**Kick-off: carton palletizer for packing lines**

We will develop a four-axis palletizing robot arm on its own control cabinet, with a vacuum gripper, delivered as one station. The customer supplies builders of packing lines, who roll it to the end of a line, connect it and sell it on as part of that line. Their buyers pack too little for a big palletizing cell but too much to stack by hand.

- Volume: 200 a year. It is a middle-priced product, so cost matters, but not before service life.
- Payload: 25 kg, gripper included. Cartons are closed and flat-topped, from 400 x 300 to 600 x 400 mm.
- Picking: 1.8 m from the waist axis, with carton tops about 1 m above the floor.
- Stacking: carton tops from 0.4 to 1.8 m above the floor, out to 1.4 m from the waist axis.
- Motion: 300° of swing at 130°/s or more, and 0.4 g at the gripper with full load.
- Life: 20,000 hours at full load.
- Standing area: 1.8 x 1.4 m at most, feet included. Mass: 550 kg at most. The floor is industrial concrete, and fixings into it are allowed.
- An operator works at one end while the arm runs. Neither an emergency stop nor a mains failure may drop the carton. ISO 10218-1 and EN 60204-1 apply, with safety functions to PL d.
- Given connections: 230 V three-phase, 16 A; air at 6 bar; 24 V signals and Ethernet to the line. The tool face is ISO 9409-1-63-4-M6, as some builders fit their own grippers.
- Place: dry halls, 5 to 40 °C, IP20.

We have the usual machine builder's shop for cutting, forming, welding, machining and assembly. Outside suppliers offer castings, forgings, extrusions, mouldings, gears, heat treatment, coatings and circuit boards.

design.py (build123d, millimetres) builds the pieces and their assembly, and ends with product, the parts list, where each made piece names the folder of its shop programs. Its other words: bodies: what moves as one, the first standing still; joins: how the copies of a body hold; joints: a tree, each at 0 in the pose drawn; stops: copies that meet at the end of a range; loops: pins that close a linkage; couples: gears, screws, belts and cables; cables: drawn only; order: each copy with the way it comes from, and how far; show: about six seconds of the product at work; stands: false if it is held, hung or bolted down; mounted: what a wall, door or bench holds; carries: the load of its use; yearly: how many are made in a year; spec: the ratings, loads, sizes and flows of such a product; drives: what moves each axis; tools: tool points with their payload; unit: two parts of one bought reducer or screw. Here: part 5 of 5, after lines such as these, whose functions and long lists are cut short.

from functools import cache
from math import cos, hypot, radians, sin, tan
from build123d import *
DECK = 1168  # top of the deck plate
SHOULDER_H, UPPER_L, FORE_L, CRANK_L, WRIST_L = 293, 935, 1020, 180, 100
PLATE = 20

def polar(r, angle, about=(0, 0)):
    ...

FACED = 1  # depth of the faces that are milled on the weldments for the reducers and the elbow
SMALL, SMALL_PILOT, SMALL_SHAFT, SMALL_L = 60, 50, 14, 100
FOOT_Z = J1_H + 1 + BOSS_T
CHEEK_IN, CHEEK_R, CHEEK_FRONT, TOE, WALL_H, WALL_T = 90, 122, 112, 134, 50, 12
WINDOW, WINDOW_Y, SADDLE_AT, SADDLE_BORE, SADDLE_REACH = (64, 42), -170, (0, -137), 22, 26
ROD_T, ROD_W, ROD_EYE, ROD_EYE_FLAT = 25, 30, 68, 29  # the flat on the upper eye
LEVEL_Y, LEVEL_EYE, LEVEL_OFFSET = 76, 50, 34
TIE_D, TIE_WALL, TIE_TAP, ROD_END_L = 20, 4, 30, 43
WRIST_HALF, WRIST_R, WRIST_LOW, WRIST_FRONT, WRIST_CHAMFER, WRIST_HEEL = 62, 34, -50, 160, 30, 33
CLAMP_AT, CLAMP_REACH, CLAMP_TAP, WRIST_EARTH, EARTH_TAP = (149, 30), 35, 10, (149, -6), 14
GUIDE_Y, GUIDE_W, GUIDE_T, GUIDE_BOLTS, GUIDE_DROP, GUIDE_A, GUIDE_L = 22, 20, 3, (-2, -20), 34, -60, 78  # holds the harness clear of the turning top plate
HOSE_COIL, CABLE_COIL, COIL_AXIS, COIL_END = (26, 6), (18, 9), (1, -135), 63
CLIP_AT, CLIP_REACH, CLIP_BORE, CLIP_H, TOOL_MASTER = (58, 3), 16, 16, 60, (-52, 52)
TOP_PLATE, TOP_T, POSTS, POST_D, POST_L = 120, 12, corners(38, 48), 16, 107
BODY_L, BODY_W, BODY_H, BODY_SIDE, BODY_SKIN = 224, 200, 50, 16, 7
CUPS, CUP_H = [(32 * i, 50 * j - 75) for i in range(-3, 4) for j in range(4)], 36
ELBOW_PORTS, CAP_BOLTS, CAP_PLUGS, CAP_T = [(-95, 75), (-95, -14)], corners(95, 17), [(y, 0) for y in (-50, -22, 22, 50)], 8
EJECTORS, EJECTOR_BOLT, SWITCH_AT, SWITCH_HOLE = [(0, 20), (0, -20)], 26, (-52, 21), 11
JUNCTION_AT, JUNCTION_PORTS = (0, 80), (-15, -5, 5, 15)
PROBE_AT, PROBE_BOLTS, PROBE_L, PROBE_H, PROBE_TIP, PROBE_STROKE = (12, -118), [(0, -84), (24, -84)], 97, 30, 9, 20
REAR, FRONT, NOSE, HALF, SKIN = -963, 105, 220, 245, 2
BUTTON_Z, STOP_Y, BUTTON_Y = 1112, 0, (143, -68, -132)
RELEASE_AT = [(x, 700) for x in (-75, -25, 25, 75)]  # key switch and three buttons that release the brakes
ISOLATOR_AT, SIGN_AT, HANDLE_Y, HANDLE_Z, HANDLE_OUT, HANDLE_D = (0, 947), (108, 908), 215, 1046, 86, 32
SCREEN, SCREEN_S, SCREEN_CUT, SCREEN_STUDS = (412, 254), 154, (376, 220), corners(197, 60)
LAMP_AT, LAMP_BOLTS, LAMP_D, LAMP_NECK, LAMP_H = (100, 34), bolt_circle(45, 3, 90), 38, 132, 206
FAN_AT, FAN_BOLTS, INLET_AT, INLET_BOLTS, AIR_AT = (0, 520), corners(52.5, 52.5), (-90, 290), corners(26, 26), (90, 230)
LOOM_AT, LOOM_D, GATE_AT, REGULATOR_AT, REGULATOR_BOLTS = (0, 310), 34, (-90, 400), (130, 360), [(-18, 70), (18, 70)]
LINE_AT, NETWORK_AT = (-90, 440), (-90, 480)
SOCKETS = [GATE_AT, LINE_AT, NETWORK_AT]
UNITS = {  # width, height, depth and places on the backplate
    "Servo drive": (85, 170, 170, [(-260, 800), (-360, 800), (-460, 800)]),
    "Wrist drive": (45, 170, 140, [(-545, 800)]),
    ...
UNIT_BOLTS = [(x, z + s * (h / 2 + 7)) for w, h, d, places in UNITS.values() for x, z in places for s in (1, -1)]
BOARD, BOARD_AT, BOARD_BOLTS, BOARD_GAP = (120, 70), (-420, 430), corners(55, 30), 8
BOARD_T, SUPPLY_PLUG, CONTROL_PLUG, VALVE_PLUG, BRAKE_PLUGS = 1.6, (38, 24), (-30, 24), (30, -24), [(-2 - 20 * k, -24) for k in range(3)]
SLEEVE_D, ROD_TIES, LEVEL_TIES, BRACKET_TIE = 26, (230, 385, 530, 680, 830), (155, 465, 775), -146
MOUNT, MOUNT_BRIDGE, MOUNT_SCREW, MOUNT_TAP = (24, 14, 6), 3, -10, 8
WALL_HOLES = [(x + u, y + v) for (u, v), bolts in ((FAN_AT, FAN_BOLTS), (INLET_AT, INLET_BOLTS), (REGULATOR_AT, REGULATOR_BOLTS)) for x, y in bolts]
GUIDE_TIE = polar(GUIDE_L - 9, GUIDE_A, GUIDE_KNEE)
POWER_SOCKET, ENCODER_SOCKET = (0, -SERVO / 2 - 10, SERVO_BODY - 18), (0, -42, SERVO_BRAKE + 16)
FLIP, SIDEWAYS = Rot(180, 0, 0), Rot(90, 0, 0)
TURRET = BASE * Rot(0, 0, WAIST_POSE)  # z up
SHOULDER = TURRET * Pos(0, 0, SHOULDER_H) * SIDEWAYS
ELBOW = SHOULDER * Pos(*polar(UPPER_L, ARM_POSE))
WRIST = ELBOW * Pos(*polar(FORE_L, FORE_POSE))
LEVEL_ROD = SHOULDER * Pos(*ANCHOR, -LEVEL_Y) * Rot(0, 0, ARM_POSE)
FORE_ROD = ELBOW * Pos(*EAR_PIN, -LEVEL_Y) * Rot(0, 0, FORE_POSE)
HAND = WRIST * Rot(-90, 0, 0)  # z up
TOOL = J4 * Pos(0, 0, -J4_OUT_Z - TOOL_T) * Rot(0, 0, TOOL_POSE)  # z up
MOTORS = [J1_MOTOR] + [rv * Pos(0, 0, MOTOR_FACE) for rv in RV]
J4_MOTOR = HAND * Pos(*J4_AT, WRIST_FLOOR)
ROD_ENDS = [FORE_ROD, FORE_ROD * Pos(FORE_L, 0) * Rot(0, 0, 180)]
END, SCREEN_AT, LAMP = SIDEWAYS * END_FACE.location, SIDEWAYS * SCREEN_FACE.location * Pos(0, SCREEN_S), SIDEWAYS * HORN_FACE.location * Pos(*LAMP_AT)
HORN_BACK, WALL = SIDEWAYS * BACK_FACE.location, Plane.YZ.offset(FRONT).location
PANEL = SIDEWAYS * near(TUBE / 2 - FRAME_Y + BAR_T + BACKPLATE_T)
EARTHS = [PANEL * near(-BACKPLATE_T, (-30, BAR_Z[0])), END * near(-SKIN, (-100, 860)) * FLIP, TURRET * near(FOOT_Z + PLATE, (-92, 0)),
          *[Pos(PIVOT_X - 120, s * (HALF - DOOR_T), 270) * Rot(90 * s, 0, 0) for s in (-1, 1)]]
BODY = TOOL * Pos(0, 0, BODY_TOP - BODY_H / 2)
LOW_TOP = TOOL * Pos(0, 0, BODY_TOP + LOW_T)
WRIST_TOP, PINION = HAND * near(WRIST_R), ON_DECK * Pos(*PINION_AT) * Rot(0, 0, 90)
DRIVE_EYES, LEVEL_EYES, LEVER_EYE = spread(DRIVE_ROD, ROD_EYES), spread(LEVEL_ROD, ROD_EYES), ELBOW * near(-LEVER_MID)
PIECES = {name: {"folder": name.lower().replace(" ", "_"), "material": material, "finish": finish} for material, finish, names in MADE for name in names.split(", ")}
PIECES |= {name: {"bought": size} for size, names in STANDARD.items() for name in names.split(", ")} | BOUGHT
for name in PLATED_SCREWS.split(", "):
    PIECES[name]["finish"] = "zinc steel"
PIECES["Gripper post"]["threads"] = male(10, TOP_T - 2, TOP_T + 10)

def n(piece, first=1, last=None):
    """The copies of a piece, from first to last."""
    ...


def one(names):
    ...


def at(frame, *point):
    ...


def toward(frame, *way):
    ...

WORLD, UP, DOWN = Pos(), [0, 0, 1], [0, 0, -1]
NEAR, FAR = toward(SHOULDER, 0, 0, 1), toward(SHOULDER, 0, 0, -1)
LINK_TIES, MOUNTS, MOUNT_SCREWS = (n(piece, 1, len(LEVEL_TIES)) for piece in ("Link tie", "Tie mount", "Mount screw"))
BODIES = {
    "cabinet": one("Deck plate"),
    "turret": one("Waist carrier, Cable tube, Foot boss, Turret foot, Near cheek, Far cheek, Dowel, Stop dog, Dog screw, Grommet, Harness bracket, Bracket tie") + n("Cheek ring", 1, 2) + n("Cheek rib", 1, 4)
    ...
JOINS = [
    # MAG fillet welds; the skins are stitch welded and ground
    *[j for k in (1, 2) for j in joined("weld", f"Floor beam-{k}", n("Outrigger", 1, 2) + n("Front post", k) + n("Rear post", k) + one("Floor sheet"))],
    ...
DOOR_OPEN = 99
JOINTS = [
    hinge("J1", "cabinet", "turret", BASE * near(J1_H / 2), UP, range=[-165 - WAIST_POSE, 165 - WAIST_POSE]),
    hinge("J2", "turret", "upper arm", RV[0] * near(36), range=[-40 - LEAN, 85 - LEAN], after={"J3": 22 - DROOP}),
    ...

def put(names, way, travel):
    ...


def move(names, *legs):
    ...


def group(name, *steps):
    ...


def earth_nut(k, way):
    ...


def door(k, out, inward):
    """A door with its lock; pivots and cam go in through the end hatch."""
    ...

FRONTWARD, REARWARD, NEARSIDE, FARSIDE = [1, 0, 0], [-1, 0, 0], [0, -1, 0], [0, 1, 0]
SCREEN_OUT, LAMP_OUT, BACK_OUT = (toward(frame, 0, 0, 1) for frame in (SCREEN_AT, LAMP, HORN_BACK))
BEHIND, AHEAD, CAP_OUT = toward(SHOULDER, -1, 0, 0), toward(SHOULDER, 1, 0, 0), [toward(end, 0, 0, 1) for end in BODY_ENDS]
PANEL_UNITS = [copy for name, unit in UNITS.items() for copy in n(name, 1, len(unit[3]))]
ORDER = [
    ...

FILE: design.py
    group("vacuum body", {"put": ["Vacuum body-1"]}, *[s for k, way in enumerate(CAP_OUT, 1) for s in (
        group(f"cap {k}", {"put": [f"Body cap-{k}"]}, put(f"Body gasket-{k}", [-v for v in way], 10)), put(f"@cap {k}", way, 10),
        put(n("Body cap screw", 4 * k - 3, 4 * k) + n("Blanking plug", 4 * k - 3, 4 * k), way, 25))],
        put(n("Push elbow", 1, 2), UP, 20), put(n("Suction cup", 1, len(CUPS)), DOWN, 20)),
    put("@vacuum body", DOWN, 60), put(n("Body screw", 1, 4), UP, 300),
    group("probe", {"put": one("Carton probe, Probe plunger")}, put("Probe nut-2", UP, 60)), put("@probe", DOWN, 60), put("Probe nut-1", UP, 60),
    {"put": n("Rod tie", 1, len(ROD_TIES)) + LINK_TIES + n("Bracket tie", 1, 2), "in_place": "tied"},
    # electrics and doors
    *door(2, FARSIDE, NEARSIDE),
    group("backplate", {"put": ["Backplate-1"]}, put(PANEL_UNITS + n("Board spacer", 1, 4), NEARSIDE, 20), put(n("Unit screw", 1, len(UNIT_BOLTS)), NEARSIDE, 200), put("Output board-1", NEARSIDE, 20),
          put(n("Board screw", 1, 4), NEARSIDE, 20)),
    move("@backplate", (NEARSIDE, 20), (DOWN, 80), (NEARSIDE, 430)), put(n("Backplate screw", 1, 4), NEARSIDE, 450),
    put(one("Filter fan, Mains inlet, Air inlet, Air regulator, Gate socket, Line socket, Network socket"), FRONTWARD, 60), put(n("Wall screw", 1, len(WALL_HOLES)), FRONTWARD, 60),
    move(one("Air nut") + n("Socket nut", 1, len(SOCKETS)), (REARWARD, 150), (NEARSIDE, 400)),
    move("Loom clamp-1", (REARWARD, 150), (NEARSIDE, 400)), put("Clamp screw-1", FRONTWARD, 30),
    put("Touchscreen-1", SCREEN_OUT, 60), put(n("Screen nut", 1, 4), BACK_OUT, 130), put(one("Lamp base, Lamp lens"), LAMP_OUT, 20), put(n("Lamp screw", 1, 3), LAMP_OUT, 220),
    put("Service cover-1", BACK_OUT, 20), put(n("Cover screw", 1, 4), BACK_OUT, 20),
    put(one("Stop guard") + n("Legend plate", 1, 3), REARWARD, 20), put(one("Emergency stop, Red button") + n("Green button", 1, 2), REARWARD, 70),
    move(n("Contact block", 1, 4), (FRONTWARD, 20), (DOWN, 110), (REARWARD, 120)),
    *door(1, NEARSIDE, FARSIDE),
    group("hatch", {"put": ["End hatch-1"]}, put("Earth stud-2", FRONTWARD, 20), *earth_nut(2, FRONTWARD), put(one("Isolator plate, Sign"), REARWARD, 30),
          put(one("Isolator knob, Release key") + n("Release button", 1, 3), REARWARD, 30), put(one("Isolator contacts") + n("Contact block", 5, 8), FRONTWARD, 30)),
    move("@hatch", (REARWARD, 8), (DOWN, 40), (REARWARD, 150)), put(n("Hatch screw", 1, 6), REARWARD, 20), put("Document frame-1", NEARSIDE, 20),
    # on site
    put(n("Floor anchor", 1, 4), UP, 100),
]


def lead(d, finish, *points):
    """A cable through (body, frame, point, direction)."""
    return {"d": d, "finish": finish, "through": [[body, at(frame, *p), toward(frame, *Vector(way).normalized())] for body, frame, p, way in points]}


def terminal(name, k, row, across=0, out=False):
    """The upper (1) or lower (-1) terminal row of a panel unit."""
    _, h, d, places = UNITS[name]
    return ("cabinet", PANEL, (places[k][0] + across, places[k][1] + row * h / 4, d), (0, 0, 1 if out else -1))


def inside_cabinet(point, way):
    return ("cabinet", WORLD, point, way)


def jumper(d, finish, start, end, reach=230):
    """A lead between two terminals of the backplate, in a bow in front of the units."""
    (x0, y0, _), (x1, y1, _) = start[2], end[2]
    return lead(d, finish, (*start[:3], (0, 0, 1)), ("cabinet", PANEL, ((x0 + x1) / 2, (y0 + y1) / 2, reach), (x1 - x0, y1 - y0, 0)), (*end[:3], (0, 0, -1)))


def board_terminal(x, y):
    return ("cabinet", PANEL, (BOARD_AT[0] + x, BOARD_AT[1] + y, BOARD_GAP + BOARD_T), (0, 0, -1))


def junction(k):
    return ("gripper", LOW_TOP, (JUNCTION_AT[0] + JUNCTION_PORTS[k], JUNCTION_AT[1] - 17, 7), (0, 1, 0))


def on_gripper(*points):
    return [("gripper", LOW_TOP, p, way) for p, way in points]


def under_switch(x, y, way):
    return [("gripper", TOOL, (SWITCH_AT[0] + x, SWITCH_AT[1] + y, z), (0, 0, way)) for z in (-TOP_T, 0)[::way]]


def release(k, across=0, out=False):
    """The contact block of the brake release's key (0) or of one of its buttons."""
    return ("cabinet", END, (RELEASE_AT[k][0] + across, RELEASE_AT[k][1], -SKIN - 42), (0, 0, -1 if out else 1))


def up_the_waist(start, spot, *window):
    """From a terminal down to the loom clamp, up the twist loop and the cable tube, and out of a cheek's window at (x, height, side)."""
    (sx, _, sz), clamp = at(start[1], *start[2]), LOOM_AT[1] - DECK + FACED
    across = [inside_cabinet((sx + 50, spot[1] - 100, sz - 110), (0.4, 0, -1)), inside_cabinet((spot[0] - 85, spot[1] - 30, LOOM_AT[1] - 90 - spot[0]), (1, 0.4, 0))] if start[1] is PANEL else []
    out = [(50, WINDOW_Y - 5), (CHEEK_IN + PLATE, window[1]), (128, window[1])] if window else []  # low, under the horns
    return [(*start[:3], (0, 0, 1)), *across, *[("cabinet", TURRET, (*spot, clamp + s), (0, 0, 1)) for s in (-12, 12)], ("turret", TURRET, (*spot, FOOT_Z + PLATE - 6), (0, 0, 1)),
            *[("turret", TURRET, (window[0], window[2] * y, SHOULDER_H + z), (0, window[2], 0)) for y, z in out]]


def into_plug(k, socket, length, body="turret"):
    return (body, MOTORS[k], (0, socket[1] - length, socket[2]), (0, 1, 0))


LIFT = SLEEVE_D / 2 + 1  # from what the harness is tied to, to its middle
GUIDE_END = polar(GUIDE_T / 2 + LIFT, GUIDE_A + 90, GUIDE_TIE)


def harness(u=0, v=0):
    """The way of the sleeve, or of a line that lies u and v off its middle."""
    route = [*[("turret", SHOULDER, (BRACKET_TIE + s, 0, -CHEEK_IN - PLATE - 3 - LIFT), (-1, 0, 0)) for s in (7, -7)],
             ("turret", SHOULDER, (-215, -4, -118), (-1, 0.1, 0.2)), ("turret", SHOULDER, (-295, 80, -90), (0, 1, 0.2)),
             *[("levelling rod", LEVEL_ROD, (s, LEVEL_OFFSET + ROD_W / 2 + MOUNT[2] + LIFT, 0), (1, 0, 0)) for s in LEVEL_TIES],
             ("levelling rod", LEVEL_ROD, (UPPER_L - 60, 92, -30), (1, 0, -0.7)), ("elbow lever", ELBOW, (-170, 130, -160), (1, 0.3, -0.1)), ("elbow lever", ELBOW, (80, 160, -125), (1, -0.4, 0.25)),
             *[("forearm rod", FORE_ROD, (s, TIE_D / 2 + LIFT, 0), (1, 0, 0)) for s in ROD_TIES],
             ("wrist", WRIST, (112, 195, -74), (1, -0.45, 0.05)), *[("wrist", WRIST, (CLAMP_AT[0] + CLAMP_REACH, WRIST_R + s, -CLAMP_AT[1]), (0, -1, 0)) for s in (13, -1)],
             *[("wrist", WRIST, (*polar(s, GUIDE_A, GUIDE_END), -GUIDE_Y), (*polar(1, GUIDE_A), 0)) for s in (-6, 6)]]
    return [(body, frame, tuple(Vector(p) + Vector(-way[1], way[0], 0).normalized() * u + Vector(0, 0, v)), way) for body, frame, p, way in route]


def coil(r, count, start):
    """A spiral from under the hose guide, where it starts so far from the J4 axis, in to the gripper's clip."""
    last = 4 * count - 1
    advance = (COIL_END - start) / last
    turns = [("wrist" if k < last / 2 else "gripper", HAND, (WRIST_L + start + advance * k, *polar(r, -90 * k, COIL_AXIS)), (advance / radians(90) / r, *polar(1, -90 * k - 90))) for k in range(last + 1)]
    beside = r - HOSE_COIL[0] + 3.2
    return turns + on_gripper(*[((CLIP_AT[0], CLIP_AT[1] + CLIP_REACH + beside, CLIP_H + s), (0, 0, -1)) for s in (8, -4)])


def to_harness(start, spot, x, u, v):
    return [*up_the_waist(start, spot, x, WINDOW_Y - 5, 1), ("turret", TURRET, (x - 62, 190 + x / 2, 140), (-1, 0, 0.5)), ("turret", TURRET, (-112 + u, 165 - v, 235), (-0.15, -0.3, 1)), *harness(u, v)]


def earthing(k):
    return terminal("Earth block", 0, 1 - k % 2 * 2, 12 * (k // 2 - 3))


def earth_lead(k, *way):
    return lead(4, EARTH, (*earthing(k)[:3], (0, 0, 1)), *way)


def on_stud(k, body="cabinet"):
    return (body, EARTHS[k], (0, 0, 14), (0, 0, -1))


# Rails. 230 V three-phase, 16 A: inlet, isolator, breaker, filter, two contactors in series, distribution block; from there a lead to each drive of J1 to J3 (11 A, 28 A peak, 2.5 mm2),
# and through a 4 A breaker to that of J4 (2.8 A, 9 A peak, 0.75 mm2). Each large drive has its own braking resistor; their thermal switches lie in the coil lead of the second contactor.
# Each motor has a screened power cable (with its earth core, and on J1 to J3 the brake pair) and an encoder cable from its drive.
# 24 V, 10 A, from the power supply behind the filter, through the buffer and eight 3 A fuses, 6.7 A in all: controller (with touchscreen, lamp and gripper sensors); the drives' control supply; fan;
# safety relay, with the contactors' coils; through a delayed contact of that relay, the output board; axis monitor; line socket; and the brake release.
# Valves, vacuum switch and carton probe plug into the gripper's junction box. The line socket gives the controller five inputs (carton at the pick, two pallets present, line running, a spare)
# and five outputs (hold the conveyor, two pallets full, ready, fault); the network socket goes to its Ethernet port.
# The output board switches the two valves for the controller, and each brake (0.5 A) for its own drive, which closes it before it lets go; a suppressor across the coil ends the current within 20 ms.
# The emergency stop, the gate of the fence that guards the linkage, or the axis monitor trips the safety relay: the drives stop the tool at 0.5 g and close the brakes; then both channels of each drive's
# safe torque off and both contactors open, and the output board goes dead, so that the normally open valves keep the vacuum on. The left green button resets the relay, through the mirror contacts
# of both contactors in series, so that a welded one bars the restart. When the mains fail, the buffer tells the controller, and carries the whole rail through the same stop (1.03 s, 170 J of its 6 kJ).
# The axis monitor reads the safety encoders of J1 to J3 through their drives. It keeps the arm out of the operator's bay (behind the console's face, 700 to each side): J1 may pass 120 only at
# 10 degrees a second with J2 35 back or more, where the carton stays within 850 of the waist axis. Toward these limits, and the ends of J2, J3 and the elbow, it holds each axis to a speed that can be braked.
# To free someone, the key arms three hold-to-run buttons, each of which feeds one brake past relay and board; a drive that is off shorts its motor, so that the arm sinks slowly.
# Air, 6 bar: regulator, inlet, both ejectors; each draws on one chamber of 14 cups (37 N a cup at -0.6 bar) and on one port of the vacuum switch.
# The twist loop is 900 long between its clamp and the grommet. The spirals hold 1000 of hose and cable between the hose guide and the clip. As J4 turns they stretch, and lie round the posts
# (600 long for a full turn each way), above the probe and all else that stands on the lower plate.
POWER, SIGNAL, AIR, MAINS, EARTH = "black rubber", "#2c2e2c rubber", "#77797c plastic", "dark grey rubber", "green-yellow plastic"
CABLES = [
    lead(SLEEVE_D, "#8a8d88 rubber", *harness()),
    lead(13, POWER, terminal("Servo drive", 0, -1, -20, True), inside_cabinet((-330, -70, 860), (-0.3, 0, 1)), into_plug(0, POWER_SOCKET, 64, "cabinet")),
    lead(7, SIGNAL, terminal("Servo drive", 0, -1, 20, True), inside_cabinet((-270, -60, 850), (-0.2, 0, 1)), into_plug(0, ENCODER_SOCKET, 62, "cabinet")),
    *[cable for k, side in ((1, -1), (2, 1)) for cable in (
        lead(13, POWER, *up_the_waist(terminal("Servo drive", k, -1, -20), (0, 10 * side), -3.5 * side, SADDLE_AT[1] - SADDLE_REACH, side), ("turret", MOTORS[k], (0, -182, 36), (0, 0, 1)),
             into_plug(k, POWER_SOCKET, 64)),
        lead(7, SIGNAL, *up_the_waist(terminal("Servo drive", k, -1, 20), (10 * side, 7 * side), 7 * side, SADDLE_AT[1] - SADDLE_REACH, side), ("turret", MOTORS[k], (-22, -160, 105), (0, 0, 1)),
             into_plug(k, ENCODER_SOCKET, 62)))],
    lead(7, POWER, *to_harness(terminal("Wrist drive", 0, -1, -10), (10, -7), -25.5, 5, 5)[:-5], ("wrist", WRIST, (80, 206, -68), (1, -0.45, 0.2)), ("wrist", J4_MOTOR, (20, 6, SMALL_L + 12), (0, 0, -1))),
    lead(6, SIGNAL, *to_harness(terminal("Wrist drive", 0, -1, 10), (13.5, 0), 22, -5, 5)[:-5], ("wrist", WRIST, (74, 200, -68), (1, -0.45, 0.2)), ("wrist", J4_MOTOR, (20, -6, SMALL_L + 12), (0, 0, -1))),
    lead(6, SIGNAL, *to_harness(terminal("Controller", 0, -1, 50), (0, 0), 15, 5, -5), *coil(*CABLE_COIL, 132), *on_gripper(((66, 19, 26), (0.1, 0.5, -1)), ((64, 48, 7), (-0.1, 1, 0)), ((31, JUNCTION_AT[1], 7), (-1, 0, 0)))),
    lead(8, AIR, ("cabinet", WALL, (REGULATOR_AT[0] - 20, REGULATOR_AT[1] + 10, 25), (-1, 0, 0)), ("cabinet", WALL, (65, 290, 75), (0, -1, 0.2)), ("cabinet", WALL, (*AIR_AT, 22), (0, 0, -1))),
    lead(8, AIR, *to_harness(("cabinet", WALL * FLIP, (AIR_AT[0], -AIR_AT[1], 16)), (-10.5, 6), -17, -5, -5), *coil(*HOSE_COIL, 122), *on_gripper(((58, 22, 33), (0, 0, -1)), ((33, 20, 7), (-1, 0, 0)))),
    *[lead(4, AIR, *on_gripper(((-15, y, 28), (0, 0, 1)), ((-28, 18 + y / 4, 76), (-1, 0, 1))), *under_switch(-1.5, y / 8, 1)) for _, y in EJECTORS],
    lead(6, AIR, ("gripper", LOW_TOP, (0, -8, 7), (0, 1, 0)), ("gripper", LOW_TOP, (0, 8, 7), (0, 1, 0))),
    *[lead(8, POWER, ("gripper", LOW_TOP, (-20, y, 21), (-1, 0, 0)), ("gripper", BODY, (px + 18, py, BODY_H / 2 + 22), (-1, 0, 0))) for (_, y), (px, py) in zip(EJECTORS, ELBOW_PORTS)],
    lead(4, SIGNAL, *on_gripper(((PROBE_AT[0], PROBE_AT[1] + 6, PROBE_H - 6), (0, 1, 0)), ((12, -70, 12), (0, 1, 0)), ((15, -28, 33), (0, 1, 0)), ((15, 26, 33), (0, 1, 0))), junction(3)),
    *[lead(4, SIGNAL, *on_gripper(((JUNCTION_PORTS[k], y, 28), (0, 0, 1)), ((JUNCTION_PORTS[k], 46, 28), (0, 0.1, -1))), junction(k)) for k, (_, y) in enumerate(EJECTORS, 1)],
    lead(4, SIGNAL, *under_switch(2.5, 0, -1), *on_gripper(((-26, 32, 80), (1, 0.4, -1)), ((-20, 42, 35), (0.1, 0.1, -1))), junction(0)),
    # mains
    lead(10, MAINS, ("cabinet", WALL, (*INLET_AT, -24), (0, 0, -1)), inside_cabinet((-600, -120, 300), (-1, 0, 0)), inside_cabinet((-820, -60, 780), (0, 0.2, 1)),
         ("cabinet", END, (ISOLATOR_AT[0] + 12, ISOLATOR_AT[1] - 10, -SKIN - 60), (0, 0, 1))),
    lead(10, MAINS, ("cabinet", END, (ISOLATOR_AT[0] - 12, ISOLATOR_AT[1] + 10, -SKIN - 60), (0, 0, -1)), inside_cabinet((-800, 10, 790), (0, 0, -1)), terminal("Breaker", 0, 1)),
    jumper(8, MAINS, terminal("Breaker", 0, -1), terminal("Mains filter", 0, -1), 110), jumper(8, MAINS, terminal("Mains filter", 0, 1), terminal("Contactor", 0, 1), 130),
    jumper(8, MAINS, terminal("Contactor", 0, -1), terminal("Contactor", 1, -1), 130), jumper(8, MAINS, terminal("Contactor", 1, 1), terminal("Distribution block", 0, -1, -20), 220),
    *[jumper(8, MAINS, terminal("Distribution block", 0, 1, 20 - 20 * k), terminal("Servo drive", k, 1, -10), 215 + 10 * k) for k in range(3)],
    jumper(8, MAINS, terminal("Distribution block", 0, -1, 20), terminal("Wrist breaker", 0, -1), 110), jumper(6, MAINS, terminal("Wrist breaker", 0, 1), terminal("Wrist drive", 0, 1, -12), 260),
    jumper(6, MAINS, terminal("Mains filter", 0, 1, -15), terminal("Power supply", 0, 1, 15), 200),
    *[jumper(6, MAINS, terminal("Servo drive", k, 1, 30), terminal("Brake resistor", k, 1), 205 + 15 * k) for k in range(3)],
    # protective earth: from the inlet to the earth block on the backplate, and from there to frame, hatch, doors, turret and wrist, and to the earth terminal of each drive, the filter and the power supply
    earth_lead(7, inside_cabinet((-300, -60, 270), (1, 0, 0)), ("cabinet", WALL, (INLET_AT[0] + 12, INLET_AT[1], -24), (0, 0, 1))),
    earth_lead(6, inside_cabinet((-380, 20, 380), (1, 0, 0)), on_stud(0)),
    earth_lead(0, inside_cabinet((-850, 30, 600), (-0.2, 0.1, 1)), on_stud(1)),
    earth_lead(1, inside_cabinet((-400, -90, 230), (1, 0, 0)), inside_cabinet((-60, -140, 260), (0.2, -1, 0.2)), on_stud(3, "near door")),
    earth_lead(3, inside_cabinet((-400, 30, 240), (1, 0, 0)), inside_cabinet((-60, 130, 250), (0.2, 1, 0.2)), on_stud(4, "far door")),
    lead(4, EARTH, *up_the_waist(earthing(2), (-6, -0.5)), ("turret", TURRET, (-45, 0, 135), (-1, 0, 0)), on_stud(2, "turret")),
    lead(4, EARTH, *to_harness(earthing(4), (6.5, 0), 28, 0, 0)[:-4], ("wrist", WRIST, (152, 105, -25), (0.2, -1, 0.6)), ("wrist", WRIST_TOP, (*WRIST_EARTH, 6.7), (0, 0, -1))),
    *[jumper(4, EARTH, earthing(12 - 2 * k), terminal("Servo drive", k, 1), 280) for k in range(3)], jumper(4, EARTH, earthing(9), terminal("Wrist drive", 0, 1, 17), 250),
    jumper(4, EARTH, earthing(5), terminal("Mains filter", 0, -1, -18), 110), jumper(4, EARTH, earthing(11), terminal("Power supply", 0, 1), 195),
    # 24 V and signals
    jumper(6, SIGNAL, terminal("Power supply", 0, -1), terminal("Supply buffer", 0, -1, -12), 150), jumper(6, SIGNAL, terminal("Supply buffer", 0, -1, 12), terminal("Fuse block", 0, 1), 175),
    *[jumper(4, SIGNAL, terminal("Fuse block", 0, -1, -20), end, 270) for end in [terminal("Servo drive", k, 1, 12) for k in range(3)] + [terminal("Wrist drive", 0, 1, 12)]],
    jumper(5, SIGNAL, terminal("Fuse block", 0, -1, -12), terminal("Controller", 0, -1, 20), 215),
    jumper(5, SIGNAL, terminal("Fuse block", 0, -1, -4), terminal("Safety relay", 0, -1, -6), 160), jumper(5, SIGNAL, terminal("Safety relay", 0, -1, 6), board_terminal(*SUPPLY_PLUG), 170),
    jumper(5, SIGNAL, terminal("Controller", 0, -1, -10), board_terminal(*CONTROL_PLUG), 190), jumper(4, SIGNAL, terminal("Safety relay", 0, 1, -7), terminal("Controller", 0, -1, -30), 200),
    lead(6, SIGNAL, terminal("Safety relay", 0, -1, 0, True), inside_cabinet((-250, -70, 450), (1, -0.2, -0.2)), ("cabinet", WALL, (*GATE_AT, -14), (0, 0, 1))),
    *[lead(6, SIGNAL, terminal("Controller", 0, -1, x, True), inside_cabinet((-300, -130, place[1] + 60), (1, 0, -0.15)), ("cabinet", WALL, (*place, -14), (0, 0, 1))) for x, place in ((62, LINE_AT), (-45, NETWORK_AT))],
    lead(4, SIGNAL, terminal("Fuse block", 0, -1, 28, True), inside_cabinet((-250, -80, 425), (1, 0, 0)), ("cabinet", WALL, (LINE_AT[0], LINE_AT[1] - 5, -14), (0, 0, 1))),
    jumper(4, SIGNAL, terminal("Supply buffer", 0, 1, -40), terminal("Controller", 0, -1, 5), 245),
    # axis monitor, safe torque off, and the feedback loop through both mirror contacts
    jumper(4, SIGNAL, terminal("Fuse block", 0, -1, -28), terminal("Axis monitor", 0, -1, -10), 235), jumper(5, SIGNAL, terminal("Axis monitor", 0, -1, 10), terminal("Safety relay", 0, 1, -16), 225),
    *[jumper(5, SIGNAL, terminal("Servo drive", k, 1, -20), terminal("Axis monitor", 0, 1, 12 * k - 12), 290 - 12 * k) for k in range(3)],
    *[jumper(4, SIGNAL, terminal("Safety relay", 0, 1, 16), end, 255) for end in [terminal("Servo drive", k, -1, -32) for k in range(3)] + [terminal("Wrist drive", 0, -1)]],
    jumper(4, SIGNAL, terminal("Safety relay", 0, -1, -17), terminal("Contactor", 0, -1, -14), 185), jumper(4, SIGNAL, terminal("Contactor", 0, -1, 14), terminal("Contactor", 1, -1, -14), 115),
    jumper(4, SIGNAL, terminal("Contactor", 1, -1, 14), terminal("Safety relay", 0, -1, -12), 135),
    jumper(4, SIGNAL, terminal("Safety relay", 0, 1, 4), terminal("Contactor", 0, 1, 14), 150),
    lead(4, SIGNAL, terminal("Safety relay", 0, 1, -4, True), ("cabinet", PANEL, (-230, 680, 140), (1, 0.3, -0.2)), terminal("Brake resistor", 0, -1, -8)),
    *[jumper(4, SIGNAL, terminal("Brake resistor", k, -1, 8), terminal("Brake resistor", k + 1, -1, -8), 45) for k in (0, 1)],
    jumper(4, SIGNAL, terminal("Brake resistor", 2, -1, 8), terminal("Contactor", 1, 1, 14), 210),
    *[jumper(4, SIGNAL, board_terminal(*BRAKE_PLUGS[k]), terminal("Servo drive", k, -1), 250) for k in range(3)],
    *[jumper(4, SIGNAL, terminal("Servo drive", k, -1, 32), board_terminal(*CONTROL_PLUG), 235) for k in range(3)],
    lead(4, SIGNAL, terminal("Fuse block", 0, -1, 20, True), inside_cabinet((-700, -20, 520), (-1, 0, 0.6)), release(0, -8)),

    *[cable for k in (1, 2, 3) for cable in (
        lead(4, SIGNAL, release(0, 8, True), ("cabinet", END, ((RELEASE_AT[0][0] + RELEASE_AT[k][0]) / 2, RELEASE_AT[k][1], -55 - 15 * k), (1, 0, 0)), release(k, -8)),
        lead(4, SIGNAL, release(k, 8, True), inside_cabinet((-680, -20 - 10 * k, 500), (1, 0.2, -0.5)), board_terminal(*BRAKE_PLUGS[k - 1])))],
    jumper(5, SIGNAL, board_terminal(*VALVE_PLUG), terminal("Controller", 0, -1, 35), 235),
    *[jumper(4, "#6a6d72 plastic", terminal("Controller", 0, 1, 15 * k), end, 240) for k, end in enumerate([terminal("Servo drive", j, 1, -30) for j in range(3)] + [terminal("Wrist drive", 0, 1)])],
    lead(4, SIGNAL, terminal("Fuse block", 0, -1, 10, True), inside_cabinet((-200, 30, 480), (1, 0, 0)), ("cabinet", WALL, (FAN_AT[0] + 30, FAN_AT[1], -38), (0, 0, 1))),
    *[lead(4, SIGNAL, end, inside_cabinet((-850, -y / 3, 1000), (-0.2, 0, 1)), inside_cabinet((-886, y, 1085), (0, 0, 1)), ("cabinet", END, (-y, BUTTON_Z, -SKIN - 42), (0, 0, 1)))
      for y, end in zip((STOP_Y, *BUTTON_Y), [terminal("Safety relay", 0, 1, x, True) for x in (0, 7)] + [terminal("Controller", 0, 1, -15 * k, True) for k in (2, 3)])],
    lead(6, SIGNAL, terminal("Controller", 0, 1, -60, True), inside_cabinet((-900, 80, 1060), (0, 0, 1)), inside_cabinet((-900, 80, 1150), (0, 0, 1)), ("cabinet", SCREEN_AT, (-80, -SCREEN_CUT[1] / 2 + 1, -30), (0, 1, 0))),
    lead(4, SIGNAL, terminal("Controller", 0, -1, -60, True), inside_cabinet((-897, -100, 1060), (0, 0, 1)), inside_cabinet((-897, -100, 1150), (0.1, 0, 1)),
         *[("cabinet", SCREEN_AT, (LAMP_AT[0], y, -70), (0, 1, 0)) for y in (-90, 100)], ("cabinet", LAMP, (0, 0, 0), (0, 0, 1))),
]

product = {
    "name": "Four-axis palletizing robot", "yearly": 200, "pieces": PIECES, "bodies": BODIES, "joins": JOINS, "joints": JOINTS,
    "loops": [{"between": ["drive rod", "forearm"], "at": at(DRIVE_EYES[1], 0, 0, 0), "axis": FAR}, {"between": ["levelling rod", "elbow lever"], "at": at(LEVEL_EYES[1], 0, 0, 0), "axis": FAR},
              {"between": ["forearm rod", "wrist"], "at": at(ROD_ENDS[1], 0, 0, 0), "axis": FAR}],
    "couples": [{"follows": "centre gear", "drive": "J1", "ratio": -32.5, "between": ["Centre gear-1", "Waist carrier-1"], "unit": True},
                {"follows": "J1 rotor", "drive": "centre gear", "ratio": -3.75, "between": ["Waist pinion-1", "Centre gear-1"], "unit": True},
                {"follows": "J2 rotor", "drive": "J2", "ratio": 141, "between": ["Input gear-1", "Shoulder carrier-1"], "unit": True},
                {"follows": "J3 rotor", "drive": "J3", "ratio": 141, "between": ["Input gear-2", "Shoulder carrier-2"], "unit": True},
                {"follows": "J4 rotor", "drive": "J4", "ratio": -50, "between": ["Wave generator-1", "Flexspline-1"], "unit": True}],
    # The motors give 700 N m at J1 and 810 at J2 and J3 (80 % through the gearing), so the reducers' ratings hold; J4 is 1.27 N m x 50 x 0.72.
    # The rods take the forearm's moment to J3: with full payload J2 holds 670 N m at most and J3 370, and 1100 and 560 with the tool speeding up at its limit of 0.5 g.
    "drives": [{"joint": "J1", "by": ["Servo stator-1", "Servo rotor-1"], "rated": 490, "peak": 1225, "speed": 145, "brake": True},
               {"joint": "J2", "by": ["Servo stator-2", "Servo rotor-2"], "rated": 784, "peak": 1960, "speed": 110, "brake": True},
               {"joint": "J3", "by": ["Servo stator-3", "Servo rotor-3"], "rated": 784, "peak": 1960, "speed": 120, "brake": True},
               {"joint": "J4", "by": ["Wrist stator-1", "Wrist rotor-1"], "rated": 45, "peak": 120, "speed": 300, "brake": False}],
    "tools": [{"on": "Vacuum body-1", "at": at(BODY, 0, 0, -BODY_H / 2 - CUP_H), "payload_kg": 20}],  # the gripper adds 6 kg
    "carries": [{"on": ["Vacuum body-1"], "newtons": 300}],  # the carton, lifted at 0.5 g
    "stands": False, "mounted": n("Levelling foot", 1, 4) + n("Floor anchor", 1, 4),  # a stop at peak torque would tip it with 5600 N m, twice what its weight holds; each anchor then takes 1.3 kN
    "stops": [{"joint": "probe", "at": end, "between": ["Probe plunger-1", "Carton probe-1"]} for end in (0, PROBE_STROKE)] + [stop for k, side in enumerate(("near", "far"), 1) for stop in (
        {"joint": f"{side} door", "at": 0, "between": [f"Door-{k}", f"Keeper-{k}"]}, {"joint": f"{side} door", "at": DOOR_OPEN, "between": [f"Door-{k}", f"{side.title()} side-1"]})],
    "cables": CABLES, "order": ORDER,
    "show": [{"move": {"J2": 14, "J3": 8}, "seconds": 0.8}, {"light": True, "seconds": 0.3}, {"move": {"J2": 0, "J3": -25}, "seconds": 0.9},
             {"move": {"J1": -85, "J2": 12, "J4": 90}, "seconds": 1.2}, {"move": {"J2": 62, "J3": 35}, "seconds": 1.3}, {"move": {"J2": 5, "J3": -30, "J4": 0}, "seconds": 1.1},
             {"move": {"J1": 0, "J2": 0, "J3": 0}, "seconds": 1.1}],
    "spec": {"grams": 447000, "volts": 230, "watts": 4000, "ip": 20, "mates": [["Tool flange-1", "PCD 63"]],
             "flows": [{"of": "air", "bar": -0.6, "in": at(BODY, *cup, -BODY_H / 2 - 8), "out": at(BODY, x + 8, y, BODY_H / 2 + 22), "bore": 3} for cup, (x, y) in zip((CUPS[3], CUPS[1]), ELBOW_PORTS)]},
}
